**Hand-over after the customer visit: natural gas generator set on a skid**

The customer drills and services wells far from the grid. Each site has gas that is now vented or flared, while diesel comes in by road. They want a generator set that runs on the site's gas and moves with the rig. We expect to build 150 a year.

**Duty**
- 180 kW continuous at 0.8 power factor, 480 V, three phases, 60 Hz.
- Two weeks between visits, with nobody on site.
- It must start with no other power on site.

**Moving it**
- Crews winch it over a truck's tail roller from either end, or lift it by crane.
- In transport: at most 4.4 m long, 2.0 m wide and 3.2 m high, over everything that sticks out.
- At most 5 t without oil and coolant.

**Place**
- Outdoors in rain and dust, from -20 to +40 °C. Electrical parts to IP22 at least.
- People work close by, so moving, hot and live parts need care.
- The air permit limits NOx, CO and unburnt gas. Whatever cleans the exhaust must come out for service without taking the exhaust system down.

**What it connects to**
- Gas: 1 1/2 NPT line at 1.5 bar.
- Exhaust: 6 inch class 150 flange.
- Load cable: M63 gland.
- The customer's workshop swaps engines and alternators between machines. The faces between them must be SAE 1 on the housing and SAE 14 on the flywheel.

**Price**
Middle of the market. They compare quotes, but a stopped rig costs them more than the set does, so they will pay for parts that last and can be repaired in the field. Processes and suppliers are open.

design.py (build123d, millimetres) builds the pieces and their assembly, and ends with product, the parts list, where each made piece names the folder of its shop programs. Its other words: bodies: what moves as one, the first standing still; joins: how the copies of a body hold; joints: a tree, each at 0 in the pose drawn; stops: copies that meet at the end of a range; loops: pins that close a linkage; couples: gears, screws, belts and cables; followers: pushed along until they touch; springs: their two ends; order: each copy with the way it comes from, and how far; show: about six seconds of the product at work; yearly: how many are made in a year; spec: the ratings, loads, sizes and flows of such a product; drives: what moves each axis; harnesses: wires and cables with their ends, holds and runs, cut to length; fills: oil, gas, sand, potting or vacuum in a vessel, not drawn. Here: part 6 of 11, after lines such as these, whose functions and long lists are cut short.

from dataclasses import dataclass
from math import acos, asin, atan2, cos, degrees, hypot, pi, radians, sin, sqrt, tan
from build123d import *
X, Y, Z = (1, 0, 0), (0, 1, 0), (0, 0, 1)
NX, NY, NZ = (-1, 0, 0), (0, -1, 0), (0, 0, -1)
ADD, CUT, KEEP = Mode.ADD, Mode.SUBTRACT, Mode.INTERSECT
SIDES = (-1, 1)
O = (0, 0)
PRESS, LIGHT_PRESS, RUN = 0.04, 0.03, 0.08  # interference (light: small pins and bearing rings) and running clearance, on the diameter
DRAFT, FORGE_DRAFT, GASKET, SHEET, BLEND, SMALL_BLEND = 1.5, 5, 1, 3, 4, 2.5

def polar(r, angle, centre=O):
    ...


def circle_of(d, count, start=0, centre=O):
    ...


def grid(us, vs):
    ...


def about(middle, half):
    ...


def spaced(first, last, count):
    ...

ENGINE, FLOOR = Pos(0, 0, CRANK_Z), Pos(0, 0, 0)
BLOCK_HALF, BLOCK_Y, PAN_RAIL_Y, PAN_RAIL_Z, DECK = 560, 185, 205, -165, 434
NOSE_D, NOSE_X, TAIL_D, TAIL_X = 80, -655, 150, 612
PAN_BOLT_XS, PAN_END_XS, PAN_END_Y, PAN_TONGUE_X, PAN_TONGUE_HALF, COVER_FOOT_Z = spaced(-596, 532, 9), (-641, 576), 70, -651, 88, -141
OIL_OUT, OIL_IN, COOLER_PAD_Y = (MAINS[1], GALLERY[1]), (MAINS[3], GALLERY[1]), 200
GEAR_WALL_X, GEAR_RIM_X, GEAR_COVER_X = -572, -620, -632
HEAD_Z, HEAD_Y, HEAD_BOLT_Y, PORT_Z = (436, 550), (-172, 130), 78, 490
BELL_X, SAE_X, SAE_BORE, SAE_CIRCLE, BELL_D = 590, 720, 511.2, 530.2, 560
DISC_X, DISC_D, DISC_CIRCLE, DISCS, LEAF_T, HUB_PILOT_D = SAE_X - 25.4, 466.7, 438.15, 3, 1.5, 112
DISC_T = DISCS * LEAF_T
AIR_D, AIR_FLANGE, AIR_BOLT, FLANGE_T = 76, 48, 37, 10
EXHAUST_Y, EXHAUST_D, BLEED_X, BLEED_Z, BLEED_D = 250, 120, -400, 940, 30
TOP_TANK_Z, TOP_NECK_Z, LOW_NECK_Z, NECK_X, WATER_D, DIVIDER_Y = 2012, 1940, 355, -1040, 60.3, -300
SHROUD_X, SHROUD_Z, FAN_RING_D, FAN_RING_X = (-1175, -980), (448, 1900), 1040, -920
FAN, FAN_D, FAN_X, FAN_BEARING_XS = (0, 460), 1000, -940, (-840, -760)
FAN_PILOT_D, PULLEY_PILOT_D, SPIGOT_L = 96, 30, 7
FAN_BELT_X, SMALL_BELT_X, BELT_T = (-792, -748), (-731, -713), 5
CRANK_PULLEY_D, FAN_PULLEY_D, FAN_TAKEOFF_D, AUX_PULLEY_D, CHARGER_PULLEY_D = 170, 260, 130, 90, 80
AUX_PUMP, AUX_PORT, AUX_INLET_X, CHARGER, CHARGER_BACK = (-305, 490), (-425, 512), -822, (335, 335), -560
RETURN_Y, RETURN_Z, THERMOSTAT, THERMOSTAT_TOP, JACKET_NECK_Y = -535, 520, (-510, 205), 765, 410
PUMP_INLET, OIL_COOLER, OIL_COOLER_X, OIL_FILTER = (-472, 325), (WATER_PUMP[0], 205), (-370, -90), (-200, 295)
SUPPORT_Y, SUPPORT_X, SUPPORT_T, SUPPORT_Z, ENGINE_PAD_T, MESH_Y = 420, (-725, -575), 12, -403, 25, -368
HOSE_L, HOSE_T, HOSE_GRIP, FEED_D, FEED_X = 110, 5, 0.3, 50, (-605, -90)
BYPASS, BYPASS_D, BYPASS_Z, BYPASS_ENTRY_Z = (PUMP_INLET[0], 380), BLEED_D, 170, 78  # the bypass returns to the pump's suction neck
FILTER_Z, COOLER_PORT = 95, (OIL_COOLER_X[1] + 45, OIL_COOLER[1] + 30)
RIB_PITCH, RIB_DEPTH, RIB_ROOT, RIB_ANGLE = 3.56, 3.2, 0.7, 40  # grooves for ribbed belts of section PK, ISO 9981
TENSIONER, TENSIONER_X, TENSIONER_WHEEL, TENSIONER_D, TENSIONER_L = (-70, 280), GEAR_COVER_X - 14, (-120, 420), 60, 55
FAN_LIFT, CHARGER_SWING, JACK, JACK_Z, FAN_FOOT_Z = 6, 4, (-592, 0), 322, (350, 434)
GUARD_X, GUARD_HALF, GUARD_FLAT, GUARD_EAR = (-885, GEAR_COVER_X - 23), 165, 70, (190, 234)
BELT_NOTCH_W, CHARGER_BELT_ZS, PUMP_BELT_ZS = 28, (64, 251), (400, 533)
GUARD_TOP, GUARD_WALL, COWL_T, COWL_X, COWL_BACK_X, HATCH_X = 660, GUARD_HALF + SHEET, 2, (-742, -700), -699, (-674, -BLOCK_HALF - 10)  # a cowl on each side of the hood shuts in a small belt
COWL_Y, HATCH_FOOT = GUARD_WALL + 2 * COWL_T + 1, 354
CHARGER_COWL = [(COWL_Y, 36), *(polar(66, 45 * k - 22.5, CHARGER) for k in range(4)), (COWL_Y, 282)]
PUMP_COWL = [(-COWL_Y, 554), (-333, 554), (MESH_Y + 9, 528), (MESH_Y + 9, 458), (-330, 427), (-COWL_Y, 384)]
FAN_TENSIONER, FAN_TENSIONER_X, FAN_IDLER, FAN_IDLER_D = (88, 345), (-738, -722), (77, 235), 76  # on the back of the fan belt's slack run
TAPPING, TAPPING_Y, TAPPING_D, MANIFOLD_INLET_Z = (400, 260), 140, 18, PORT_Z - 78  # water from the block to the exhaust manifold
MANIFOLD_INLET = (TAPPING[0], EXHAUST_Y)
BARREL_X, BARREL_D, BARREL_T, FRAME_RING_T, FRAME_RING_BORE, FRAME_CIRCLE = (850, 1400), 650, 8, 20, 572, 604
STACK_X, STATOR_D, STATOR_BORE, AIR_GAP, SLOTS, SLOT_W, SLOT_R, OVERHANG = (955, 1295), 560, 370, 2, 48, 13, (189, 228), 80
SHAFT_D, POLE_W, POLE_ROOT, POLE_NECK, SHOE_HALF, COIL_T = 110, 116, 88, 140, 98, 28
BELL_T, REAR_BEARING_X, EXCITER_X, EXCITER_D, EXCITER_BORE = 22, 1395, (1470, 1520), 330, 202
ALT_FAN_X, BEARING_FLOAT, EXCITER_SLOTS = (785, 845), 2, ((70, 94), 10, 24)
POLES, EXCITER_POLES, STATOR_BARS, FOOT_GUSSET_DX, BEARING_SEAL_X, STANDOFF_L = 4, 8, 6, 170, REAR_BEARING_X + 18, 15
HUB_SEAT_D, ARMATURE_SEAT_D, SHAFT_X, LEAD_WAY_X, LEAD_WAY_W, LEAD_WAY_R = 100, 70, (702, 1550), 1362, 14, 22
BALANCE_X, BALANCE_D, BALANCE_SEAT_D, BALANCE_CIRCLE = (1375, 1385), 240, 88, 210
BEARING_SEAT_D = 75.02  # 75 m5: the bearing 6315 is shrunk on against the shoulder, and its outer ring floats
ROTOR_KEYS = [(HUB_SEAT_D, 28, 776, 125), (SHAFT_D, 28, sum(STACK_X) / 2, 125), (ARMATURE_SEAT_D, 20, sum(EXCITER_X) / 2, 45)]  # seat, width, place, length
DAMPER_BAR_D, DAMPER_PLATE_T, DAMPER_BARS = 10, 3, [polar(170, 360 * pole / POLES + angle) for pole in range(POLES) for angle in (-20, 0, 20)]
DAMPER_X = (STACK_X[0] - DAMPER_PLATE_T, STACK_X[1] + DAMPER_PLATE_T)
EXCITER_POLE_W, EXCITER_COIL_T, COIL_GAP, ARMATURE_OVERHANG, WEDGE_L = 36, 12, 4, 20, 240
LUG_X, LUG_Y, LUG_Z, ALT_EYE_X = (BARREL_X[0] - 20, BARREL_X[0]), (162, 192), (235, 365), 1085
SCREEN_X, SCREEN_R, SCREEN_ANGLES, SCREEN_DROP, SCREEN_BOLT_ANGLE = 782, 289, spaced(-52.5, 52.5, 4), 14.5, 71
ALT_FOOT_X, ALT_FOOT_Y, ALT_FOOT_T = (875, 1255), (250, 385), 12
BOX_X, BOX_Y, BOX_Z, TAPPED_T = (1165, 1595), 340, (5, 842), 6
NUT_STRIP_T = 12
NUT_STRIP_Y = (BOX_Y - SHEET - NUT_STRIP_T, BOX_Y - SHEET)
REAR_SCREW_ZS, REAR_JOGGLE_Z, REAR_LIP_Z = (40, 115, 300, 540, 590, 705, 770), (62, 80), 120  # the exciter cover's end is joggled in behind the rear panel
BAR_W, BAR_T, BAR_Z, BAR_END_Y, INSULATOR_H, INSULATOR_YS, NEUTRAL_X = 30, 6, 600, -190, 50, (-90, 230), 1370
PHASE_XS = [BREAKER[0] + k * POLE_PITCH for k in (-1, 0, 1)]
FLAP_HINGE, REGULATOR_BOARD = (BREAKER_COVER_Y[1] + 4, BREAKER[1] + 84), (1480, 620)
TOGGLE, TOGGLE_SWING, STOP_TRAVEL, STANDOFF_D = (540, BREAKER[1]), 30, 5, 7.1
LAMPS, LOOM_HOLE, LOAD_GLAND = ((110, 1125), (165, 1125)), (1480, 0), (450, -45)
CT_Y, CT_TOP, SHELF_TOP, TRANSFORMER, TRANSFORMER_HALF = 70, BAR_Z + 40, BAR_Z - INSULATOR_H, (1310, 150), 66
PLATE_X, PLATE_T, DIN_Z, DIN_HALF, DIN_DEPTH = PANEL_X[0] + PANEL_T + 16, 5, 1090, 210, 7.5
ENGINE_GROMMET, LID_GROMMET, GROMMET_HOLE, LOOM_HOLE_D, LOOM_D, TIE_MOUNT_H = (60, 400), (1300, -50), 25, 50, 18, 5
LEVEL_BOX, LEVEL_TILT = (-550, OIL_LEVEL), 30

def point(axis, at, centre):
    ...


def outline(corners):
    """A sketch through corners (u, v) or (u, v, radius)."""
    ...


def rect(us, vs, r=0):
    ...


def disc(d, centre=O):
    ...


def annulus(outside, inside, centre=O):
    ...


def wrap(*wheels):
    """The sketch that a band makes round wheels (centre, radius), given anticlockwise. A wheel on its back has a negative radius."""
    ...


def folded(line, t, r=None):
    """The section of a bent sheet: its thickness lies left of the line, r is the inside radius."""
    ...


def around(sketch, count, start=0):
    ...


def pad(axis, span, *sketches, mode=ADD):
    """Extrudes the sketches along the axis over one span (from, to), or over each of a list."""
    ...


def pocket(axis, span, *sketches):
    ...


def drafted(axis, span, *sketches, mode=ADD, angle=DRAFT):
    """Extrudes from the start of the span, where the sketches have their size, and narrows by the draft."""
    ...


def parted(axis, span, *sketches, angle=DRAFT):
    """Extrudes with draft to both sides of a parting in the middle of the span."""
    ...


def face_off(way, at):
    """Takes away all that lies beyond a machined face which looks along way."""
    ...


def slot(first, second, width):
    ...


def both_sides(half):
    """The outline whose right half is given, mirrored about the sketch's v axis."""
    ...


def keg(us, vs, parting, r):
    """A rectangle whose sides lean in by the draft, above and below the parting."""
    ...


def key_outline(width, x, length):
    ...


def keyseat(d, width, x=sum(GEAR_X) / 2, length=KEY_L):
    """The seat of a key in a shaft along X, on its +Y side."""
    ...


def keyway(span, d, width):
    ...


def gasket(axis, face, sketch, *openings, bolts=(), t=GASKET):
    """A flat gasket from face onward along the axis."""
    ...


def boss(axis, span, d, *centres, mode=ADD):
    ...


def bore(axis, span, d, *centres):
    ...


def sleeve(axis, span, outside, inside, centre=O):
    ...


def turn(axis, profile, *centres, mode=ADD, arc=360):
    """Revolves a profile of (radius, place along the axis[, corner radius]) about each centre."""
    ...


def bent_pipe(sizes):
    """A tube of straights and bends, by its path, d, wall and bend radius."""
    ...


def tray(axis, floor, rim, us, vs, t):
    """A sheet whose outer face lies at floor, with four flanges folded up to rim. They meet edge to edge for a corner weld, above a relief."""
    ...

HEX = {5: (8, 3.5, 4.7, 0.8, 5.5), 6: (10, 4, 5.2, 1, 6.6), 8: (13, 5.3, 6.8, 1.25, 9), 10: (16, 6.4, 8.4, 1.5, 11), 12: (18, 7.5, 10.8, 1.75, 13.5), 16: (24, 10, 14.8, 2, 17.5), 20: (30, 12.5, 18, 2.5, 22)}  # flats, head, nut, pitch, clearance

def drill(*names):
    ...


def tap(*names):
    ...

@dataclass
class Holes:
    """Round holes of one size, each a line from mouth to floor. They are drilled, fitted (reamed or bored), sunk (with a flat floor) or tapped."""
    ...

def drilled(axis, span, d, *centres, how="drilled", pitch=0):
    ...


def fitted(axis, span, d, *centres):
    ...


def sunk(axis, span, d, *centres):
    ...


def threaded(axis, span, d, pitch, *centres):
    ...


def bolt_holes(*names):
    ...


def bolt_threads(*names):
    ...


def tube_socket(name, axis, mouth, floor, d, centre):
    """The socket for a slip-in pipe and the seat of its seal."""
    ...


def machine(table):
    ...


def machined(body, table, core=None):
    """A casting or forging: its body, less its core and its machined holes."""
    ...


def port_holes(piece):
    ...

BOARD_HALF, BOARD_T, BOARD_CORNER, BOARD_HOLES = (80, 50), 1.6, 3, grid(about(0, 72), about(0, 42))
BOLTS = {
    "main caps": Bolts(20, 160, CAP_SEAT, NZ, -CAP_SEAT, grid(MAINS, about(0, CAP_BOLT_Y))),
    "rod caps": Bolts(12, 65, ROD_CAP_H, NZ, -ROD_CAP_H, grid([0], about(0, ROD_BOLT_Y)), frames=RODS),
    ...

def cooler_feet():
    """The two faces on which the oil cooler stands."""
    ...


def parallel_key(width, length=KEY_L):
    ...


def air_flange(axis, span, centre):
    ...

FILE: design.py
def make_cooler_gasket():
    """One gasket for both feet, tied by a strip."""
    feet = rect((OIL_OUT[0], COOLER_PORT[0]), about(OIL_COOLER[1] - 50, 8)) + list(cooler_feet())
    return gasket(Y, COOLER_PAD_Y, feet, disc(19, OIL_OUT), disc(19, OIL_IN), disc(41, COOLER_PORT), bolts=["oil cooler"])


def make_oil_filter():
    with BuildPart() as p:
        turn(Z, [(0, -20), (19.05, -20), (19.05, 0), (69, 0), (69, -10), (67, -12), (67, -245, 16), (0, -245)])
    return p.part


BYPASS_PIPE = dict(path=[(*BYPASS, BYPASS_Z), (*BYPASS, BYPASS_Z + 85), (*THERMOSTAT, HEAD_Z[0] - 60), (*THERMOSTAT, HEAD_Z[0] + 22)], d=BYPASS_D, wall=2, bend=56)


def make_bypass_pipe():
    return bent_pipe(BYPASS_PIPE)


MANIFOLD_WATER_PIPE = dict(path=[point(Y, TAPPING_Y - 19, TAPPING), point(Y, EXHAUST_Y, TAPPING), (*MANIFOLD_INLET, MANIFOLD_INLET_Z + 19)], d=BLEED_D, wall=2, bend=60)


def make_manifold_water_pipe():
    return bent_pipe(MANIFOLD_WATER_PIPE)


THERMOSTAT_Z = (HEAD_Z[0] + 4, HEAD_Z[1])


def thermostat_face():
    return keg(about(THERMOSTAT[0], 51), THERMOSTAT_Z, PORT_Z, 0)


def thermostat_housing_body():
    with BuildPart() as p:
        pad(Y, (HEAD_Y[1] + GASKET, BOLTS["thermostat housing"].seat), thermostat_face())
    return p.part


def thermostat_housing_core():
    low, high = THERMOSTAT_Z
    with BuildPart() as p:
        turn(Z, [(0, low), (13, low), (13, low + 24), (27, low + 24, 6), (27, high), (0, high)], THERMOSTAT)
        boss(Y, (HEAD_Y[1] + GASKET, THERMOSTAT[1]), 44, (THERMOSTAT[0], PORT_Z))
    return p.part


THERMOSTAT_HOUSING_HOLES = {
    "thermostat seat": sunk(Z, (HEAD_Z[1], HEAD_Z[1] - 3), 64, THERMOSTAT),
    **tube_socket("bypass pipe", Z, THERMOSTAT_Z[0], THERMOSTAT_Z[0] + 18, BYPASS_D, THERMOSTAT),
    **port_holes("Thermostat housing"),
    **bolt_holes("thermostat housing"),
    **bolt_threads("water outlet"),
}


def make_thermostat_housing():
    return machined(thermostat_housing_body(), THERMOSTAT_HOUSING_HOLES, thermostat_housing_core())


def make_thermostat_gasket():
    return gasket(Y, HEAD_Y[1], thermostat_face(), disc(45, (THERMOSTAT[0], PORT_Z)), bolts=["thermostat housing"])


def make_thermostat():
    with BuildPart() as p:
        turn(Z, [(0, -45), (9, -45), (9, -25), (17, -22), (17, -3), (31.9, -3), (31.9, GASKET), (18, GASKET), (8, 18), (0, 18)])
        bore(Z, (-3, GASKET), 5, *circle_of(43, 4))
    return p.part


WATER_OUTLET_Z, WATER_OUTLET_HOLES = (HEAD_Z[1] + GASKET, THERMOSTAT_TOP - 2), bolt_holes("water outlet")


def water_outlet_body():
    (face, top), neck = WATER_OUTLET_Z, HEAD_Z[1] + FLANGE_T
    with BuildPart() as p:
        air_flange(Z, (face, neck), THERMOSTAT)
        turn(Z, [(0, face), (41, face), (41, neck), (36, neck, 4), (36, top - 68, 10), (WATER_D / 2, top - 56, 6), (WATER_D / 2, top), (0, top)], THERMOSTAT)
    return p.part


def water_outlet_core():
    with BuildPart() as p:
        boss(Z, WATER_OUTLET_Z, 49, THERMOSTAT)
    return p.part


def make_water_outlet():
    return machined(water_outlet_body(), WATER_OUTLET_HOLES, water_outlet_core())


# ---- Belt drives
def make_damper():
    """Its collar is centred on the crank's nose, and its spigot centres the pulley."""
    collar, spigot = (NOSE_D + RUN / 2) / 2, (PULLEY_PILOT_D - RUN / 2) / 2
    with BuildPart() as p:
        turn(X, [(9, NOSE_X), (collar, NOSE_X), (collar, NOSE_X + 14), (50, NOSE_X + 14), (50, NOSE_X), (75, NOSE_X), (80, NOSE_X - 3), (150, NOSE_X - 3, 5), (150, NOSE_X - 45, 5),
                 (spigot, NOSE_X - 45), (spigot, NOSE_X - 45 - SPIGOT_L, 1), (9, NOSE_X - 45 - SPIGOT_L)])
        drill("pulley")
    return p.part


def rib_places(span):
    count = int((span[1] - span[0]) / RIB_PITCH)
    return spaced(*about(sum(span) / 2, (count - 1) * RIB_PITCH / 2), count)


def belt_seat(d, span, grooved=True):
    """The profile of a pulley's rim under a ribbed belt, front to rear."""
    r, (front, rear) = d / 2, span
    mouth, root = RIB_ROOT / 2 + RIB_DEPTH * tan(radians(RIB_ANGLE / 2)), r - RIB_DEPTH
    grooves = [corner for x in rib_places(span) for corner in ((r, x - mouth), (root, x - RIB_ROOT / 2), (root, x + RIB_ROOT / 2), (r, x + mouth))]
    return [(r + 4, front - 5), (r + 4, front - 1), (r, front - 1), *grooves * grooved, (r, rear + 1), (r + 4, rear + 1), (r + 4, rear + 5)]


PULLEY_X, PULLEY_HOLES = (FAN_BELT_X[0] - 5, BOLTS["pulley"].seat, NOSE_X - 45), {"bolt holes": drilled(X, (NOSE_X - 45, BOLTS["pulley"].seat), 13.5, *BOLTS["pulley"].centres)}


def make_crank_pulley():
    front, floor, back = PULLEY_X
    with BuildPart() as p:
        turn(X, [(62, front), *belt_seat(CRANK_PULLEY_D, FAN_BELT_X), *belt_seat(CRANK_PULLEY_D, SMALL_BELT_X), (70, back), (PULLEY_PILOT_D / 2, back), (PULLEY_PILOT_D / 2, floor), (62, floor, 6)])
        machine(PULLEY_HOLES)
    return p.part


FAN_FOOT_X, FAN_SPINDLE_X = (BOLTS["fan bracket"].seat, -BLOCK_HALF), (FAN_BEARING_XS[0] - 12, -696)
FAN_SLOTS = [(grid([y], about(z, FAN_LIFT)), HEX[12][4]) for y, z in BOLTS["fan bracket"].centres]  # the jack screw lifts the bracket to centre the fan in its ring
FAN_BRACKET_HOLES = {"jack thread": threaded(Z, (FAN_FOOT_Z[0], BOLTS["fan jack"].depth(BOLTS["fan jack"].length + FAN_LIFT + 3)), 12, 1.75, JACK)}


def fan_bracket_body():
    low, neck = FAN_FOOT_Z[0], FAN_SPINDLE_X[1]
    with BuildPart() as p:
        pad(X, FAN_FOOT_X, rect(about(0, 76), FAN_FOOT_Z, 12))
        parted(Y, about(0, 22), outline([(-570, low - 2), (-570, FAN[1] + 20, 6), (-680, FAN[1] + 20, 4), (-680, FAN[1] - 25, 4), (-612, low - 2, 10)]))
        turn(X, [(0, -600), (36, -602, 10), (36, neck + 6, 3), (28, neck), (0, neck)], FAN)
        face_off(NZ, low)
    return p.part


def make_fan_bracket():
    (front, rear), (tip, neck) = FAN_BEARING_XS, FAN_SPINDLE_X
    with BuildPart() as p:
        add(fan_bracket_body())
        turn(X, [(0, neck), (25, neck), (25, rear + 18), (20, rear + 18), (20, front), (16.3, front), (16.3, front - 3), (17.5, front - 3), (17.5, tip + 1), (16.5, tip), (0, tip)], FAN)
        pocket(X, FAN_FOOT_X, *(slot(*ends, width) for ends, width in FAN_SLOTS))
        machine(FAN_BRACKET_HOLES)
    return p.part


def bearing_ring(outside, inside, width):
    with BuildPart() as p:
        sleeve(Z, (0, width), outside, inside)
    return p.part


def make_fan_bearing_inner():  # fan and rotor bearings are sealed and greased for life
    return bearing_ring(52.8, 40, 18)


def make_fan_bearing_outer():
    return bearing_ring(80, 53.4, 18)


FAN_SPACER_X, FAN_SPACER_D, FAN_SPACER_BORE = (FAN_BEARING_XS[0] + 18, FAN_BEARING_XS[1]), 50, 40.5


def make_fan_spacer():  # the lock nut clamps both inner rings through it
    with BuildPart() as p:
        sleeve(X, FAN_SPACER_X, FAN_SPACER_D, FAN_SPACER_BORE)
    return p.part


def make_fan_lock_nut():
    with BuildPart() as p:
        sleeve(X, (-8, 0), 52, 35)
        pocket(X, (-8, 0), *around(rect((24, 28), about(0, 2.5)), 4))
    return p.part


FAN_HUB_END, FAN_HUB_HOLES = SMALL_BELT_X[1] + 5, bolt_threads("fan")
FAN_SPIGOT = [(FAN_PILOT_D / 2 - 1, FAN_X - SPIGOT_L), *grid([(FAN_PILOT_D - RUN / 2) / 2], (FAN_X - SPIGOT_L + 1, FAN_X))]
FAN_HUB_WAIST = [(75, FAN_X + 26), (52, FAN_X + 30, 6), (52, FAN_BELT_X[0] + 22, 8), (116, FAN_BELT_X[0] + 22, 8), (118, FAN_BELT_X[0] - 5)]  # left as cast


def make_fan_hub():
    (front, rear), seat = FAN_BEARING_XS, (80 - LIGHT_PRESS) / 2  # bearings 6208, seats N7
    with BuildPart() as p:
        turn(X, [(41, FAN_X - SPIGOT_L), *FAN_SPIGOT, (75, FAN_X), *FAN_HUB_WAIST, *belt_seat(FAN_PULLEY_D, FAN_BELT_X), (FAN_TAKEOFF_D / 2 + 4, FAN_BELT_X[1] + 5), *belt_seat(FAN_TAKEOFF_D, SMALL_BELT_X)[1:],
                 (41, FAN_HUB_END), (41, rear + 22), (seat, rear + 19), (seat, rear), (35, rear), (35, front + 18), (seat, front + 18), (seat, front - 1), (41, front - 4)], FAN)
        machine(FAN_HUB_HOLES)
    return p.part


def make_fan():
    """It turns about +X and blows forward through the radiator."""
    web = BOLTS["fan"].grip
    with BuildPart() as p:
        turn(X, [(FAN_PILOT_D / 2, 0), (150, 0, 10), (150, -60), (144, -60), (144, -web), (FAN_PILOT_D / 2, -web)])
        blade = Plane.XY.offset(135) * Pos(-25, 0) * folded([(30, -62), (8, 5), (-33, 58)], 3, 150)
        for angle in range(0, 360, 45):
            extrude(Rot(angle, 0, 0) * blade, FAN_D / 2 - 139)
        bore(X, (-web, 0), 11, *circle_of(120, 6))
    return p.part


def belt(span, *wheels):
    with BuildPart() as p:
        pad(X, span, wrap(*((centre, d / 2 + BELT_T) for centre, d in wheels)))
        pocket(X, span, wrap(*((centre, d / 2) for centre, d in wheels)))
    return p.part


def make_fan_belt():
    return belt(FAN_BELT_X, (O, CRANK_PULLEY_D), (FAN_IDLER, -FAN_IDLER_D - 2 * BELT_T), (FAN, FAN_PULLEY_D))


def make_pump_belt():
    return belt(SMALL_BELT_X, (FAN, FAN_TAKEOFF_D), (AUX_PUMP, AUX_PULLEY_D), (TENSIONER_WHEEL, TENSIONER_D))


def make_charger_belt():
    return belt(SMALL_BELT_X, (O, CRANK_PULLEY_D), (CHARGER, CHARGER_PULLEY_D))


def unit_pulley(d, end=-660):
    with BuildPart() as p:
        turn(X, [(0, SMALL_BELT_X[0] - 5), *belt_seat(d, SMALL_BELT_X, False), (10 - RUN / 2, SMALL_BELT_X[1] + 5), (10 - RUN / 2, end), (0, end)])
    return p.part


def make_belt_tensioner():
    seat = TENSIONER_X - TENSIONER_L
    with BuildPart() as p:
        boss(X, (seat, TENSIONER_X), 62, TENSIONER)
        pad(X, (seat, seat + 16), wrap((TENSIONER, 28), (TENSIONER_WHEEL, 20)))
        bore(X, (seat, seat + 12), 20, TENSIONER_WHEEL)
        drill("tensioner")
        bore(X, (seat, BOLTS["tensioner"].seat), 26, TENSIONER)
    return p.part


def make_tensioner_pulley():
    return unit_pulley(TENSIONER_D, TENSIONER_X - TENSIONER_L + 12)


def make_fan_tensioner():
    """Its spring swings the arm inward through 30 degrees, which takes up 55 of belt."""
    with BuildPart() as p:
        pad(X, (GEAR_COVER_X - 10, GEAR_COVER_X), wrap((FAN_TENSIONER, 36), *((ear, 14) for ear in BOLTS["fan tensioner"].centres)))
        boss(X, (FAN_TENSIONER_X[1], GEAR_COVER_X), 68, FAN_TENSIONER)
        pad(X, FAN_TENSIONER_X, wrap((FAN_TENSIONER, 32), (FAN_IDLER, 18)))
        bore(X, FAN_TENSIONER_X, 20, FAN_IDLER)
        drill("fan tensioner")
    return p.part


def make_fan_tensioner_pulley():
    (front, rear), r, axle = about(sum(FAN_BELT_X) / 2, 26), FAN_IDLER_D / 2, 10 - RUN / 2
    with BuildPart() as p:
        turn(X, [(0, front), (r, front, 2), (r, rear, 2), (axle, rear), (axle, FAN_TENSIONER_X[1]), (0, FAN_TENSIONER_X[1])])
    return p.part


def make_aftercooler_pump():
    inlet, z = (AUX_INLET_X, AUX_PORT[0]), AUX_PORT[1]
    with BuildPart() as p:
        pad(X, (GEAR_COVER_X - 10, GEAR_COVER_X), wrap((AUX_PUMP, 45), *((ear, 14) for ear in BOLTS["aux pump"].centres[::-1])))
        pad(X, (-688, GEAR_COVER_X), wrap((AUX_PUMP, 62), (AUX_PORT, 40)))
        boss(X, (-704, -688), 50, AUX_PUMP)
        pad(X, (-688, -680), slot(AUX_PUMP, polar(50, -90, AUX_PUMP), 70))  # lip behind the slot in the guard
        turn(X, [(0, AUX_INLET_X), (27, AUX_INLET_X), (27, -750), (48, -742, 10), (48, -700), (52, -700), (52, -690), (46, -690), (46, -625, 10), (34, -618), (34, FEED_X[0] + 22), (0, FEED_X[0] + 22)], AUX_PORT)
        turn(Z, [(0, 357), (WATER_D / 2, 357), (WATER_D / 2, 412), (38, 412), (38, 424), (35, 426), (35, z + 48, 8), (0, z + 48)], inlet)
        boss(Z, (z, z + 85), 18, (-775, AUX_PORT[0]))  # vent plug
        pad(Y, (AUX_PORT[0], MESH_Y), rect((-802, -748), about(z, 12), 6))
        bore(X, (AUX_INLET_X, FEED_X[0]), 40, AUX_PORT)
        machine(tube_socket("feed pipe", X, FEED_X[0] + 22, FEED_X[0], FEED_D, AUX_PORT))
        bore(Z, (357, z + 25), 48, inlet)
        bore(X, (-704, -660), 20, AUX_PUMP)
        drill("aux pump")
        tap("belt guard")
    return p.part


def make_aftercooler_pump_pulley():
    return unit_pulley(AUX_PULLEY_D)


def make_charger():
    """It swings on one bolt to tension its belt; the other clamps it through a slot."""
    ears, (pivot, lock) = (GEAR_COVER_X - 10, GEAR_COVER_X), BOLTS["charger"].centres
    with BuildPart() as p:
        turn(X, [(0, -704), (22, -704), (22, -694), (70, -694, 6), (70, -650), (73, -650), (73, -610), (70, -610), (70, CHARGER_BACK, 16), (0, CHARGER_BACK)], CHARGER)
        pad(X, ears, wrap((CHARGER, 50), (lock, 17), (pivot, 14)))
        boss(X, (CHARGER_BACK, CHARGER_BACK + 16), 8, CHARGER)  # output stud
        bore(X, (CHARGER_BACK - 8, CHARGER_BACK), 14, *circle_of(80, 8, 0, CHARGER))
        bore(X, (-704, -660), 20, CHARGER)
        bore(X, ears, HEX[10][4], pivot)
        pocket(X, ears, slot(*(polar(side * CHARGER_SWING, 45, lock) for side in SIDES), HEX[10][4] + 0.5))
    return p.part


def make_charger_pulley():
    return unit_pulley(CHARGER_PULLEY_D)


def cowl(line, pattern):
    """A face with a rim folded back along each side of the line."""
    front, rear = COWL_X[0] - COWL_T, COWL_X[1]
    rim, corners = folded([(-1, 0), (2 * COWL_T, 0), (2 * COWL_T, rear - front)], COWL_T), [Vector(front, *corner) for corner in line]
    with BuildPart() as p:
        add(cowl_plate(line, COWL_X[0], COWL_X[0] - 25, relief=50))  # the flange stays clear of the die for the lower rim
        for first, second in zip(corners, corners[1:]):
            way = (first - second).normalized()
            extrude(Plane(second + way, x_dir=Vector(X).cross(way), z_dir=way) * rim, (first - second).length - 2, dir=way)
        drill(pattern)
    return p.part


def cowl_plate(line, at, lip, *openings, relief=0):
    """The face or back of a cowl. Its inner side lies at this place, and its flange runs along the hood to the lip."""
    side, way = (1 if line[0][0] > 0 else -1), (1 if lip > at else -1)
    span, (low, high) = (at, at + way * COWL_T), sorted((line[0][1], line[-1][1]))
    with BuildPart() as p:
        pad(Z, (low + relief, high), folded([(at, side * COWL_Y), (at, side * GUARD_WALL), (lip, side * GUARD_WALL)][::side * way], COWL_T))
        pad(X, span, outline(line))
        for centre, width, way in openings:
            pocket(X, span, slot(centre, polar(100, way, centre), width))
    return p.part


def make_charger_guard():
    return cowl(CHARGER_COWL, "charger guard")


def make_charger_guard_back():  # the charger's nose swings in its slot
    return machined(cowl_plate(CHARGER_COWL, COWL_BACK_X, GUARD_X[1] + 10, (CHARGER, 72, 90)), bolt_holes("charger guard"))


def make_pump_guard():
    return cowl(PUMP_COWL, "pump guard")


def make_belt_guard():
    (front, rear), low, high, step = (-885, -693), 265, (865, 705), 26
    top = lambda x: high[0] + (high[1] - high[0]) * (x - front) / (rear - front)
    cells = [(front + 31 + step * (column + row % 2 / 2), low + 26 + 20 * row) for row in range(28) for column in range(6 - row % 2)]
    depth = (MESH_Y, MESH_Y + 20)
    with BuildPart() as p:
        pad(Z, (low, high[0]), folded([(front, depth[1]), (front, MESH_Y), (rear, MESH_Y), (rear, depth[1])], SHEET))
        pocket(Y, depth, outline([(front + 10, high[0]), (rear - 10, high[1], 10), (rear, high[1]), (rear, high[0])]))
        pocket(Y, depth, *(outline([(x - 10.5, z), (x, z - 16), (x + 10.5, z), (x, z + 16)]) for x, z in cells if z < top(x) - 30 and abs(z - AUX_PORT[1]) > 55))
        drill("belt guard")
    return p.part


GUARD_LINE = [(0, GUARD_TOP), (GUARD_FLAT, GUARD_TOP), (GUARD_HALF, GUARD_TOP - GUARD_HALF + GUARD_FLAT), (GUARD_HALF, -GUARD_FLAT), (GUARD_FLAT, -GUARD_HALF), (0, -GUARD_HALF)]
HOOD_BOLTS = {"Left drive guard": ("pump guard",), "Right drive guard": ("charger guard", "hatch top")}


def belt_notch(side, z):
    return rect(about(side * GUARD_HALF, 2 * SHEET), about(z, BELT_NOTCH_W / 2))


def drive_guard(side, belt_zs, patterns, *wings):
    """Half of the hood round damper, crank pulley and fan pulley. Wings close it against shroud and engine; slots let the fan draw through it."""
    section = lambda line: folded([(side * y, z) for y, z in line[::side]], SHEET)
    chin, wall = [(GUARD_HALF - 15, -GUARD_FLAT - 15), *GUARD_LINE[-2:]], about(side * GUARD_HALF, 2 * SHEET)
    with BuildPart() as p:
        for span, line in ((GUARD_X, GUARD_LINE), ((SHROUD_X[1] + 10, GUARD_X[0]), chin), *wings):
            pad(X, span, section(line))
        pocket(X, (SMALL_BELT_X[0] - 12, -BLOCK_HALF), *(belt_notch(side, z) for z in belt_zs))
        pocket(Y, wall, *(rect(about(GUARD_X[0] + x, 24), about(z, 4)) for x, z in grid((38, 94), spaced(-45, FAN[1] + 45, 43))))
        drill(*patterns)
    return p.part


def make_left_drive_guard():
    return drive_guard(-1, PUMP_BELT_ZS, HOOD_BOLTS["Left drive guard"], ((GUARD_X[1], BOLTS["guard ear"].seat), [(GUARD_HALF, 300), (GUARD_HALF, -50)]))


def make_right_drive_guard():
    step = (GUARD_HALF, CHARGER_BELT_ZS[1])
    return drive_guard(1, CHARGER_BELT_ZS, HOOD_BOLTS["Right drive guard"], ((GUARD_X[1], BOLTS["guard ear"].seat), [step, (GUARD_HALF, -50)]), ((GUARD_X[1], -BLOCK_HALF - 10), [*GUARD_LINE[:3], step]))


def hood_shoulder(side, out):
    """The two corners of the hood's shoulder, so far outside its line."""
    lean = out * tan(radians(22.5))
    return [(side * (GUARD_HALF + out), GUARD_LINE[2][1] + lean), (side * (GUARD_FLAT + lean), GUARD_TOP + out)]


def make_hood_hatch():
    """It backs the pump guard, closes the hood up to the head, and comes off for the bolts of the fan bracket."""
    (front, rear), top, low = HATCH_X, GUARD_TOP + SHEET + COWL_T, HEAD_Z[1] - 4
    with BuildPart() as p:
        add(cowl_plate(PUMP_COWL, COWL_BACK_X, front, (AUX_PUMP, 54, -90)))
        pad(X, HATCH_X, folded([(-GUARD_WALL, PUMP_COWL[-1][1]), *hood_shoulder(-1, SHEET), (GUARD_FLAT - 10, GUARD_TOP + SHEET)], COWL_T))
        pad(Y, (-GUARD_WALL - COWL_T, -GUARD_WALL), rect((GEAR_COVER_X + 4, rear), (HATCH_FOOT, PUMP_COWL[-1][1] + 1)))  # down to the gear housing
        pad(Y, about(0, GUARD_FLAT - 10), folded([(rear + 2 * COWL_T, top - 8), (rear + 2 * COWL_T, top), (rear - 1, top)], COWL_T))
        pad(X, (rear + COWL_T, rear + 2 * COWL_T), both_sides([(GUARD_HALF, low), GUARD_LINE[2], (GUARD_FLAT + 2, GUARD_TOP - 2)]))
        drill("pump guard", "hatch top")
    return p.part


GUARD_EARS = [ENGINE * Pos(b.seat, *c) * Rot(angle, 0, 0) for b, angles in ((BOLTS["guard foot"], (16, 164)), (BOLTS["guard ear"], [-118])) for c, angle in zip(b.centres, angles)]


def make_guard_ear():
    with BuildPart() as p:
        pad(X, (0, SHEET), slot(O, (50, 0), 28))
        bore(X, (0, SHEET), HEX[10][4])
    return p.part


# ---- Front support
SUPPORT_BEAM_HOLES = {"guard threads": threaded(X, (GEAR_COVER_X - 20, GEAR_COVER_X), 10, HEX[10][3], *BOLTS["guard foot"].centres)}

def make_support_beam():
    half = [(SUPPORT_Y - SUPPORT_T, SUPPORT_Z + 15), (SUPPORT_Y - SUPPORT_T, -260), (285, -215, 40), (222, -62, 15), (160, -62, 15), (135, -90, 20)]
    with BuildPart() as p:
        pad(X, (GEAR_COVER_X - 20, GEAR_COVER_X), outline(half + [(-y, *rest) for y, *rest in half[::-1]]))
        pocket(X, (GEAR_COVER_X - 20, GEAR_COVER_X), rect(about(0, 200), (-330, -200), 50), rect(about(0, PAN_TONGUE_HALF + 8), (-230, COVER_FOOT_Z + 7), 10))
        drill("front support")
        machine(SUPPORT_BEAM_HOLES)
    return p.part


CHEEK_HOLES = {"regulator threads": threaded(Y, about(0, SUPPORT_T / 2), 8, 1.25, *BOLTS["level box"].centres)}


def make_support_cheek():
    (front, rear), span = SUPPORT_X, about(0, SUPPORT_T / 2)
    with BuildPart() as p:
        pad(Y, span, outline([(front, SUPPORT_Z), (rear, SUPPORT_Z), (rear, -260, 30), (-652, 25, 12), (-690, 25, 12), (front, -230, 30)]))
        bore(Y, span, 18, (-700, -290), (-700, -370), (-615, -265), (-671, -10))
        machine(CHEEK_HOLES)
    return p.part


def make_support_foot():
    with BuildPart() as p:
        pad(Z, (-SUPPORT_T, 0), rect(SUPPORT_X, about(0, 66), 6))
        bore(Z, (-SUPPORT_T, 0), 17.5, *[(x, 0) for x, _ in BOLTS["front feet"].centres[::2]])
    return p.part


def make_support_gusset():
    with BuildPart() as p:
        pad(X, about(0, SUPPORT_T / 2), outline([O, (105, 0), (105, 15), (12, 350), (0, 350)]))
    return p.part


def make_oil_level_regulator():
    tilted, face = Pos(*LEVEL_BOX) * Rot(0, 0, LEVEL_TILT), -SUPPORT_Y - 90
    with BuildPart() as p:
        pad(Y, (face, -SUPPORT_Y), tilted * rect(about(0, 65), about(0, 55), 10))
        pad(Y, (face - 6, -SUPPORT_Y), tilted * rect((40, 52), about(0, 60), 3))
        pad(Y, (face + 12, -SUPPORT_Y - 12), tilted * rect((60, 98), about(0, 42), 12), *(tilted * rect(about(u, 9), (50, 72), 3) for u in (-10, 25)))
        drill("level box")
        bore(Y, (face, BOLTS["level box"].seat), 22, *BOLTS["level box"].centres)
    return p.part


# ---- Alternator
COUPLING_X, COUPLING_D = (DISC_X, DISC_X + LEAF_T), DISC_D - 0.1


def make_coupling_disc():  # one leaf of the flexible SAE 14 disc pack
    with BuildPart() as p:
        sleeve(X, COUPLING_X, COUPLING_D, HUB_PILOT_D)
        drill("disc to hub", "disc to flywheel")
    return p.part


HUB_X, DRIVE_HUB_HOLES = (DISC_X + DISC_T - SPIGOT_L, ALT_FAN_X[0]), bolt_threads("disc to hub")


def make_drive_hub():
    (nose, rear), face, r, spigot = HUB_X, DISC_X + DISC_T, HUB_SEAT_D / 2, (HUB_PILOT_D - RUN) / 2
    with BuildPart() as p:
        turn(X, [(r, nose + 2), (r + 1, nose), (spigot - 1, nose), (spigot, nose + 1), (spigot, face), (95, face), (95, face + 42), (72, face + 42, 6), (72, rear), (r + 1, rear), (r, rear - 1)])
        keyway(HUB_X, *ROTOR_KEYS[0][:2])
        machine(DRIVE_HUB_HOLES)
    return p.part


def rotor_shaft_profile():
    (front, rear), hub, core, armature = SHAFT_X, HUB_SEAT_D / 2 + PRESS, SHAFT_D / 2 + PRESS, (ARMATURE_SEAT_D + PRESS) / 2
    balance = BALANCE_SEAT_D / 2 + PRESS
    return [(0, front), (hub - 2, front), (hub, front + 4), (hub, ALT_FAN_X[1]), (core - 1, ALT_FAN_X[1]), (core - 1, STACK_X[0] - 4), (core, STACK_X[0]), (core, STACK_X[1]), (61, STACK_X[1]),
            (61, STACK_X[1] + 20), (48, STACK_X[1] + 50), (48, BALANCE_X[0]), (balance, BALANCE_X[0]), (balance, REAR_BEARING_X),
            *grid([BEARING_SEAT_D / 2], (REAR_BEARING_X, EXCITER_X[0])), (armature, EXCITER_X[0]), (armature, rear - 2), (34, rear), (0, rear)]


ROTOR_SHAFT_HOLES, LEAD_WAY = bolt_threads("rectifier"), (LEAD_WAY_W, (LEAD_WAY_X + SHAFT_X[1]) / 2, SHAFT_X[1] - LEAD_WAY_X + 2 * LEAD_WAY_W)


def make_rotor_shaft():
    with BuildPart() as p:
        turn(X, rotor_shaft_profile())
        for key in ROTOR_KEYS:
            keyseat(*key)
        pocket(Y, (-SHAFT_D, -LEAD_WAY_R), key_outline(*LEAD_WAY))  # the field leads pass under bearing and armature
        machine(ROTOR_SHAFT_HOLES)
    return p.part


def make_rotor_key():
    return parallel_key(*ROTOR_KEYS[0][1::2])


def make_armature_key():
    return parallel_key(*ROTOR_KEYS[2][1::2])


def alternator_fan_body():
    front, rear = ALT_FAN_X
    with BuildPart() as p:
        turn(X, [(0, front), (235, front), (234.5, front + 8), (74, front + 8, 12), (72, rear), (0, rear)])
        drafted(X, (front + 8, rear - 6), *around(rect((135, 233), about(0, 4)), 12))
    return p.part


ALTERNATOR_FAN_HOLES = {"bore": fitted(X, ALT_FAN_X, HUB_SEAT_D)}


def make_alternator_fan():
    with BuildPart() as p:
        add(alternator_fan_body())
        machine(ALTERNATOR_FAN_HOLES)
        keyway(ALT_FAN_X, *ROTOR_KEYS[0][:2])
    return p.part


def pole_cross(span, hole):
    """Four salient poles with the holes for their damper bars."""
    pole = outline([(0, -POLE_W / 2), (POLE_NECK, -POLE_W / 2), (POLE_NECK, -SHOE_HALF), (200, -SHOE_HALF), (200, SHOE_HALF), (POLE_NECK, SHOE_HALF), (POLE_NECK, POLE_W / 2), (0, POLE_W / 2)])
    pad(X, span, *around(pole, POLES))
    boss(X, span, STATOR_BORE - 2 * AIR_GAP, mode=KEEP)
    pocket(X, span, disc(hole), *(disc(DAMPER_BAR_D + 0.2, bar) for bar in DAMPER_BARS))


def make_rotor_core(hole=SHAFT_D):
    with BuildPart() as p:
        pole_cross(STACK_X, hole)
        keyway(STACK_X, *ROTOR_KEYS[1][:2])
    return p.part


def make_damper_plate():
    with BuildPart() as p:
        pole_cross((0, DAMPER_PLATE_T), SHAFT_D + 16)
    return p.part


def make_damper_bar():
    with BuildPart() as p:
        boss(X, DAMPER_X, DAMPER_BAR_D)
    return p.part


COIL_FLANK = POLE_W / 2 + COIL_T
WEDGE = [(COIL_FLANK, 104), (104, COIL_FLANK), (POLE_NECK, COIL_FLANK), (POLE_NECK, SHOE_HALF), (SHOE_HALF, POLE_NECK), (COIL_FLANK, POLE_NECK)]


def make_pole_wedge():
    """It lies between two field coils, and the tips of their pole shoes hold it in."""
    with BuildPart() as p:
        pad(X, about(0, WEDGE_L / 2), outline(WEDGE))
    return p.part


def pole_coil(xs, width, heights, build):
    """The room that a coil fills round a pole that points along Z."""
    half = (xs[1] - xs[0]) / 2 + COIL_GAP
    with BuildPart() as p:
        pad(Z, heights, rect(about(0, half + build), about(0, width / 2 + build), build + 4))
        pocket(Z, heights, rect(about(0, half), about(0, width / 2), 4))
    return p.part


def make_field_coil():
    return pole_coil(DAMPER_X, POLE_W, (POLE_ROOT, POLE_NECK), COIL_T)


def make_rear_bearing_inner():
    return bearing_ring(102.2, 75, 37)


def make_rear_bearing_outer():
    return bearing_ring(160, 102.8, 37)


def make_bearing_ring_seal():  # grips the floating outer ring against creep
    with BuildPart() as p:
        turn(X, disc(4, (81.4, 0)))
    return p.part


def slots(radii, width, count):
    return around(rect(radii, about(0, width / 2)), count)


BALANCE_HOLES = {"threads for weights": threaded(X, BALANCE_X[::-1], 8, 1.25, *circle_of(BALANCE_CIRCLE, 12))}


def make_balancing_disc():  # the rotor's rear balancing plane; the fan is the front one
    with BuildPart() as p:
        sleeve(X, BALANCE_X, BALANCE_D, BALANCE_SEAT_D)
        machine(BALANCE_HOLES)
    return p.part


def make_exciter_armature(hole=ARMATURE_SEAT_D):
    with BuildPart() as p:
        sleeve(X, EXCITER_X, EXCITER_BORE - 2, hole)
        keyway(EXCITER_X, *ROTOR_KEYS[2][:2])
        pocket(X, EXCITER_X, *slots(*EXCITER_SLOTS), *slots((90, 102), 3, EXCITER_SLOTS[2]))
    return p.part


def make_exciter_winding():
    front, rear = EXCITER_X
    with BuildPart() as p:
        pad(X, (front - 6, rear + 6), *slots(*EXCITER_SLOTS))
        for span in ((front - ARMATURE_OVERHANG, front - 3), (rear + 3, rear + ARMATURE_OVERHANG)):
            turn(X, rect((64, 96), span, 3))
    return p.part


def make_rectifier():
    seat = BOLTS["rectifier"].seat
    with BuildPart() as p:
        boss(X, (seat - 10, seat), 190)
        pad(X, (seat, seat + 14), *(outline(circle_of(20, 6, 0, c)) for c in circle_of(140, 6)))
        drill("rectifier")
    return p.part


SAE_SPIGOT_R, FRAME_SPIGOT_R, ADAPTOR_BORES = (SAE_BORE - 0.1) / 2, FRAME_RING_BORE / 2 - RUN, (245, 277)
AIR_BAFFLE_X, AIR_BAFFLE_R, SPANNER_HOLE_D = (LUG_X[1] - 8, LUG_X[1]), 190, 23  # a web shrouds the fan's blades, so that they draw through the stator
ADAPTOR = [(ADAPTOR_BORES[0], SAE_X - 6), (SAE_SPIGOT_R, SAE_X - 6), (SAE_SPIGOT_R, SAE_X), (SCREEN_R, SAE_X), (SCREEN_R, LUG_X[1]), (FRAME_SPIGOT_R, LUG_X[1]), (FRAME_SPIGOT_R, LUG_X[1] + 5),
           *grid([ADAPTOR_BORES[1]], (LUG_X[1] + 5, AIR_BAFFLE_X[1])), *grid([AIR_BAFFLE_R], AIR_BAFFLE_X[::-1]), (ADAPTOR_BORES[1], AIR_BAFFLE_X[0]), *grid(ADAPTOR_BORES[::-1], [BOLTS["adaptor"].seat])]
ADAPTOR_HOLES = {
    **bolt_holes("adaptor", "barrel"),
    "ways to the adaptor bolts": drilled(X, AIR_BAFFLE_X[::-1], SPANNER_HOLE_D, *BOLTS["adaptor"].centres),
    **bolt_threads("cleaner shelf", "vent bracket"),
    "screen threads": Holes(6, [[(ENGINE.inverse() * place * Pos(0, 0, -depth)).position for depth in (0, 12)] for place in BOLTS["screens"].places(BOLTS["screens"].grip)], "tapped", 1),
}
AIR_OUTLET_X = about(SCREEN_X, 39)


def adaptor_flange(stock=0):
    """The rear flange, with the lugs for two brackets."""
    (inner, outer), (root, top), heel = LUG_Y, LUG_Z, LUG_Z[1] - 85
    lug = [(inner, root, 0), (outer - 4, root, 0), (outer - 4, heel, 0), (outer + stock, heel, 0), (outer + stock, top, 0), (inner, top, 6)]
    return disc(BARREL_D) + [outline([(side * y, z, r) for y, z, r in lug]) for side in SIDES]


def air_outlets(reach):
    return [Rot(0, 0, middle + angle) * rect((250, reach), about(0, 72)) for middle in (-SCREEN_DROP, 180 + SCREEN_DROP) for angle in SCREEN_ANGLES]


def make_adaptor():  # SAE 1 adaptor
    with BuildPart() as p:
        pad(X, LUG_X, adaptor_flange() - disc(FRAME_RING_BORE))
        turn(X, ADAPTOR)
        pocket(X, AIR_OUTLET_X, *air_outlets(SCREEN_R + 10))
        machine(ADAPTOR_HOLES)
    return p.part


def make_outlet_screen():
    with BuildPart() as p:
        pad(X, about(0, 46), annulus(2 * SCREEN_R + 3, 2 * SCREEN_R) & outline([O, *(polar(800, 90 + k * (SCREEN_BOLT_ANGLE + 3)) for k in (-1, 0, 1))]))
        with Locations([Rot(angle + step, 0, 0) * Pos(x, 0, SCREEN_R) for angle in SCREEN_ANGLES for step in spaced(-13, 13, 11) for x in spaced(-32.5, 32.5, 6)]):
            Box(11, 11, 10, mode=CUT)
        with Locations([Rot(angle, 0, 0) * Pos(0, 0, SCREEN_R) for angle in about(0, SCREEN_BOLT_ANGLE)]):
            Cylinder(3.3, 10, mode=CUT)
    return p.part


def make_stator_barrel():
    with BuildPart() as p:
        sleeve(X, BARREL_X, BARREL_D, BARREL_D - 2 * BARREL_T)
        pocket(X, (STACK_X[1] + 5, STACK_X[1] + 70), outline([O, *(polar(BARREL_D, angle) for angle in about(90, 21))]))  # way for the leads
    return p.part


FRAME_RING_HOLES = {"flange threads": threaded(X, (0, FRAME_RING_T), 12, 1.75, *BOLTS["barrel"].centres)}


def make_frame_ring():
    with BuildPart() as p:
        sleeve(X, (0, FRAME_RING_T), BARREL_D - 2 * BARREL_T, FRAME_RING_BORE)
        machine(FRAME_RING_HOLES)
    return p.part


def make_stator_bar():
    half = 10
    with BuildPart() as p:
        pad(X, (BARREL_X[0] + FRAME_RING_T, BARREL_X[1] - FRAME_RING_T), rect((STATOR_D / 2, sqrt((BARREL_D / 2 - BARREL_T) ** 2 - half ** 2)), about(0, half)))
    return p.part


def make_stator_core():
    with BuildPart() as p:
        sleeve(X, STACK_X, STATOR_D, STATOR_BORE)
        pocket(X, STACK_X, *slots(SLOT_R, SLOT_W, SLOTS), *slots((STATOR_BORE / 2 - 2, SLOT_R[0] + 1), 3.5, SLOTS))
    return p.part


def make_stator_winding():  # with its slot liners and wedges
    front, rear = STACK_X
    with BuildPart() as p:
        pad(X, (front - 30, rear + 30), *slots(SLOT_R, SLOT_W, SLOTS))
        for span in ((front - OVERHANG, front - 15), (rear + 15, rear + OVERHANG)):
            turn(X, rect((SLOT_R[0] - 1, SLOT_R[1] + 22), span, 14))
    return p.part


def make_alternator_foot():
    (heel, toe), sole = ALT_FOOT_Y, BOLTS["rear feet"].depth(ALT_FOOT_T)
    with BuildPart() as p:
        pad(X, about(0, (ALT_FOOT_X[1] - ALT_FOOT_X[0]) / 2), folded([(heel, -sqrt((BARREL_D / 2) ** 2 - heel ** 2)), (heel, sole), (toe, sole)], ALT_FOOT_T, 20))
        bore(Z, about(sole, ALT_FOOT_T), HEX[16][4], *[(x - sum(ALT_FOOT_X) / 2, y) for x, y in BOLTS["rear feet"].centres[1::2]])
    return p.part


def make_foot_gusset():
    heel, top = ALT_FOOT_Y[0] + ALT_FOOT_T, BOLTS["rear feet"].seat
    with BuildPart() as p:
        pad(X, about(0, ALT_FOOT_T / 2), outline([(heel, top, 20), (ALT_FOOT_Y[1] - 4, top), (305, -135), (heel, -135)]))
        bore(X, about(0, ALT_FOOT_T), BARREL_D)
    return p.part


BOX_RAIL_HOLES = {"box threads": threaded(Y, about(0, 6), 8, 1.25, *BOLTS["box left"].centres)}


def make_box_rail():
    with BuildPart() as p:
        pad(Y, about(0, 6), rect((BOX_X[0] + 15, BARREL_X[1] - 5), (-2, 48)))
        machine(BOX_RAIL_HOLES)
    return p.part


BELL_HUB_X, BEARING_SEAT_X = (REAR_BEARING_X - 6, REAR_BEARING_X + 49), REAR_BEARING_X + 37 + BEARING_FLOAT
BELL_RIM_R, BELL_SPIGOT_X, BEARING_GROOVE = (268, 320), BARREL_X[1] - 5, ((80, 83.4), about(BEARING_SEAL_X, 2.5))
END_BELL_HOLES = {
    "bearing seat": fitted(X, (BELL_HUB_X[0], BEARING_SEAT_X), 160),
    "shaft opening": fitted(X, BELL_HUB_X, 78),
    "exciter register": fitted(X, (EXCITER_X[0] + SPIGOT_L, EXCITER_X[0]), EXCITER_D + RUN),
    **bolt_holes("end bell"),
    **bolt_threads("exciter"),
}


def end_bell_body(stock=0):
    """A rim, four arms and the bearing's hub; the stock lies on the spigot and its shoulder."""
    face, back, (front, rear), (inner, outer) = BARREL_X[1], BARREL_X[1] + BELL_T, BELL_HUB_X, BELL_RIM_R
    with BuildPart() as p:
        turn(X, [(inner + 0.3, BELL_SPIGOT_X - stock), (FRAME_SPIGOT_R + 0.9 * stock, BELL_SPIGOT_X - stock), (FRAME_SPIGOT_R + stock, face - stock), (outer - 0.1 * stock, face - stock),
                 *[(outer, face)] * bool(stock), (outer - 0.6, back), (inner + 0.6, back), (inner, face)])
        drafted(X, (face, back), *around(rect((80, inner + 7), about(0, 30)), 4, 45))
        turn(X, [(0, front), (101.6, front, 5), (102, face), (100.8, rear, 8), (0, rear)])
        drafted(X, (face, EXCITER_X[0] + SPIGOT_L), *(slot(*ends, 28) for ends in zip(BOLTS["exciter"].centres, circle_of(EXCITER_D, 4, 45))))
    return p.part


def make_end_bell():
    with BuildPart() as p:
        add(end_bell_body())
        machine(END_BELL_HOLES)
        turn(X, rect(*BEARING_GROOVE), mode=CUT)
    return p.part


def make_exciter_stator():
    with BuildPart() as p:
        sleeve(X, EXCITER_X, EXCITER_D, 280)
        pad(X, EXCITER_X, *slots((95, 145), EXCITER_POLE_W, EXCITER_POLES), *slots((90, 108), 58, EXCITER_POLES))
        bore(X, EXCITER_X, EXCITER_BORE)
        drill("exciter")
    return p.part


def make_exciter_field_coil():
    return pole_coil(EXCITER_X, EXCITER_POLE_W, (108, 134), EXCITER_COIL_T)


# ---- Terminal box and breaker
def bar_window():
    return rect((PHASE_XS[0] - 26, NEUTRAL_X + 40), (BAR_Z - 35, BAR_Z + 60), 10)


def sheet_threads(thickness, *names):
    return {f"{name} threads": threaded(b.axis, (b.depth(b.grip), b.depth(b.grip + thickness)), b.d, HEX[b.d][3], *b.centres) for name, b in zip(names, map(BOLTS.get, names))}


NUT_STRIP_HOLES, BREAKER_RIM_HOLES = bolt_threads("rear right") | sheet_threads(NUT_STRIP_T, "lid right", "rear edge"), sheet_threads(TAPPED_T, "breaker cover")
BREAKER_BRIDGE_HOLES, MOUNTING_PLATE_HOLES = sheet_threads(TAPPED_T, "breaker"), sheet_threads(PLATE_T, "device rail")


def make_terminal_box():
    front, rear = BOX_X
    with BuildPart() as p:
        pad(Z, (BOX_Z[0], BOX_Z[1] - SHEET), folded([(rear, BOX_Y), (front, BOX_Y), (front, -BOX_Y), (rear, -BOX_Y)], SHEET))
        bore(X, (front, front + SHEET), BARREL_D + 2)
        pocket(Y, (BOX_Y - SHEET, BOX_Y), bar_window())
        bore(Y, (-BOX_Y, SHEET - BOX_Y), STANDOFF_D, *[(REGULATOR_BOARD[0] + u, REGULATOR_BOARD[1] + v) for u, v in BOARD_HOLES])
        drill("box left", "box right", "shelf left", "shelf right", "breaker box", "breaker bridge", "box earth", "lid left", "lid right", "rear edge")
        bore(X, (front, front + SHEET), GROMMET_HOLE, ENGINE_GROMMET)
    return p.part


def make_nut_strip():  # takes the screws of the lid and of the rear panel
    (inner, outer), (low, high) = (BOX_X[1] - 20, BOX_X[1]), about(BOLTS["lid right"].centres[0][1], 10)
    with BuildPart() as p:
        pad(Y, NUT_STRIP_Y, outline([(inner, BOX_Z[0] + 20), (outer, BOX_Z[0] + 20), (outer, high, 6), (BOX_X[0] + 30, high), (BOX_X[0] + 30, low), (inner, low, 6)]))
        machine(NUT_STRIP_HOLES)
    return p.part


def make_rear_panel():
    tongue, (low, high) = BOX_Y - SHEET - 1, REAR_JOGGLE_Z
    with BuildPart() as p:
        pad(X, (BOX_X[1], BOX_X[1] + SHEET), rect(about(0, BOX_Y), (low + 1, BOX_Z[1] - 52)), rect(about(0, tongue), (high, BOX_Z[1] - SHEET)))
        pocket(X, (BOX_X[1], BOX_X[1] + SHEET), rect(about(0, NUT_STRIP_Y[0] - 1), (low, high + 2)))
        drill("rear left", "rear right", "rear seam")
    return p.part


def make_exciter_cover_end():
    face, (low, high) = BOX_X[1] + SHEET, REAR_JOGGLE_Z
    with BuildPart() as p:
        pad(X, (BOX_X[1], face), rect(about(0, BOX_Y), (0, low - 1)), disc(2 * BOX_Y) & rect(about(0, BOX_Y), (-BOX_Y, 0)))
        pad(Y, about(0, NUT_STRIP_Y[0] - 2), folded([(face, 0), (face, low), (face - SHEET, high), (face - SHEET, REAR_LIP_Z)], SHEET))
        drill("rear left", "rear right", "rear seam")
    return p.part


def make_exciter_cover():
    with BuildPart() as p:
        pad(X, (BARREL_X[1], BOX_X[1]), (disc(BARREL_D + 2 * SHEET) - disc(BARREL_D)) & rect(about(0, BARREL_D), (-BARREL_D, 0)))
        with Locations([Rot(angle, 0, 0) * Pos(x, 0, -BARREL_D / 2) for angle in range(-45, 82, 3) for x in (1465, 1545)]):  # air inlet slots
            Box(68, 10, 20, mode=CUT)
    return p.part


def make_box_lid():
    with BuildPart() as p:
        tray(Z, BOX_Z[1] + SHEET, BOX_Z[1] - 48, (BOX_X[0] - SHEET - 0.5, BOX_X[1] + 2 * SHEET + 0.5), about(0, BOX_Y + SHEET), SHEET)
        bore(Z, about(BOX_Z[1], SHEET), LOOM_HOLE_D, LOOM_HOLE)
        bore(Z, about(BOX_Z[1], SHEET), GROMMET_HOLE, LID_GROMMET)
        bore(X, (BOX_X[1], BOX_X[1] + 3 * SHEET), 6, *grid(spaced(*about(0, 300), 5), [BOLTS["lid right"].centres[0][1]]))
        drill("lid left", "lid right", "mounts below")
    return p.part


def make_terminal_shelf():
    top, half = SHELF_TOP, BOX_Y - SHEET
    with BuildPart() as p:
        pad(X, (BOX_X[0] + 12, NEUTRAL_X + 28), folded([(half, top - 45), (half, top), (-half, top), (-half, top - 45)], SHEET))
        pocket(Z, about(top, SHEET), rect((PHASE_XS[0] - 8, NEUTRAL_X + 8), (-315, BAR_END_Y - 35), 15))
        drill("shelf left", "shelf right", "insulators", "current transformer", "transformer")
    return p.part


def make_bar_insulator():
    with BuildPart() as p:
        turn(Z, [O, (16, 0), (16, 14), (20, 18), (20, 32), (16, 36), (16, INSULATOR_H), (0, INSULATOR_H)])
        bore(Z, [(0, 19), (INSULATOR_H - 19, INSULATOR_H)], 10)
    return p.part
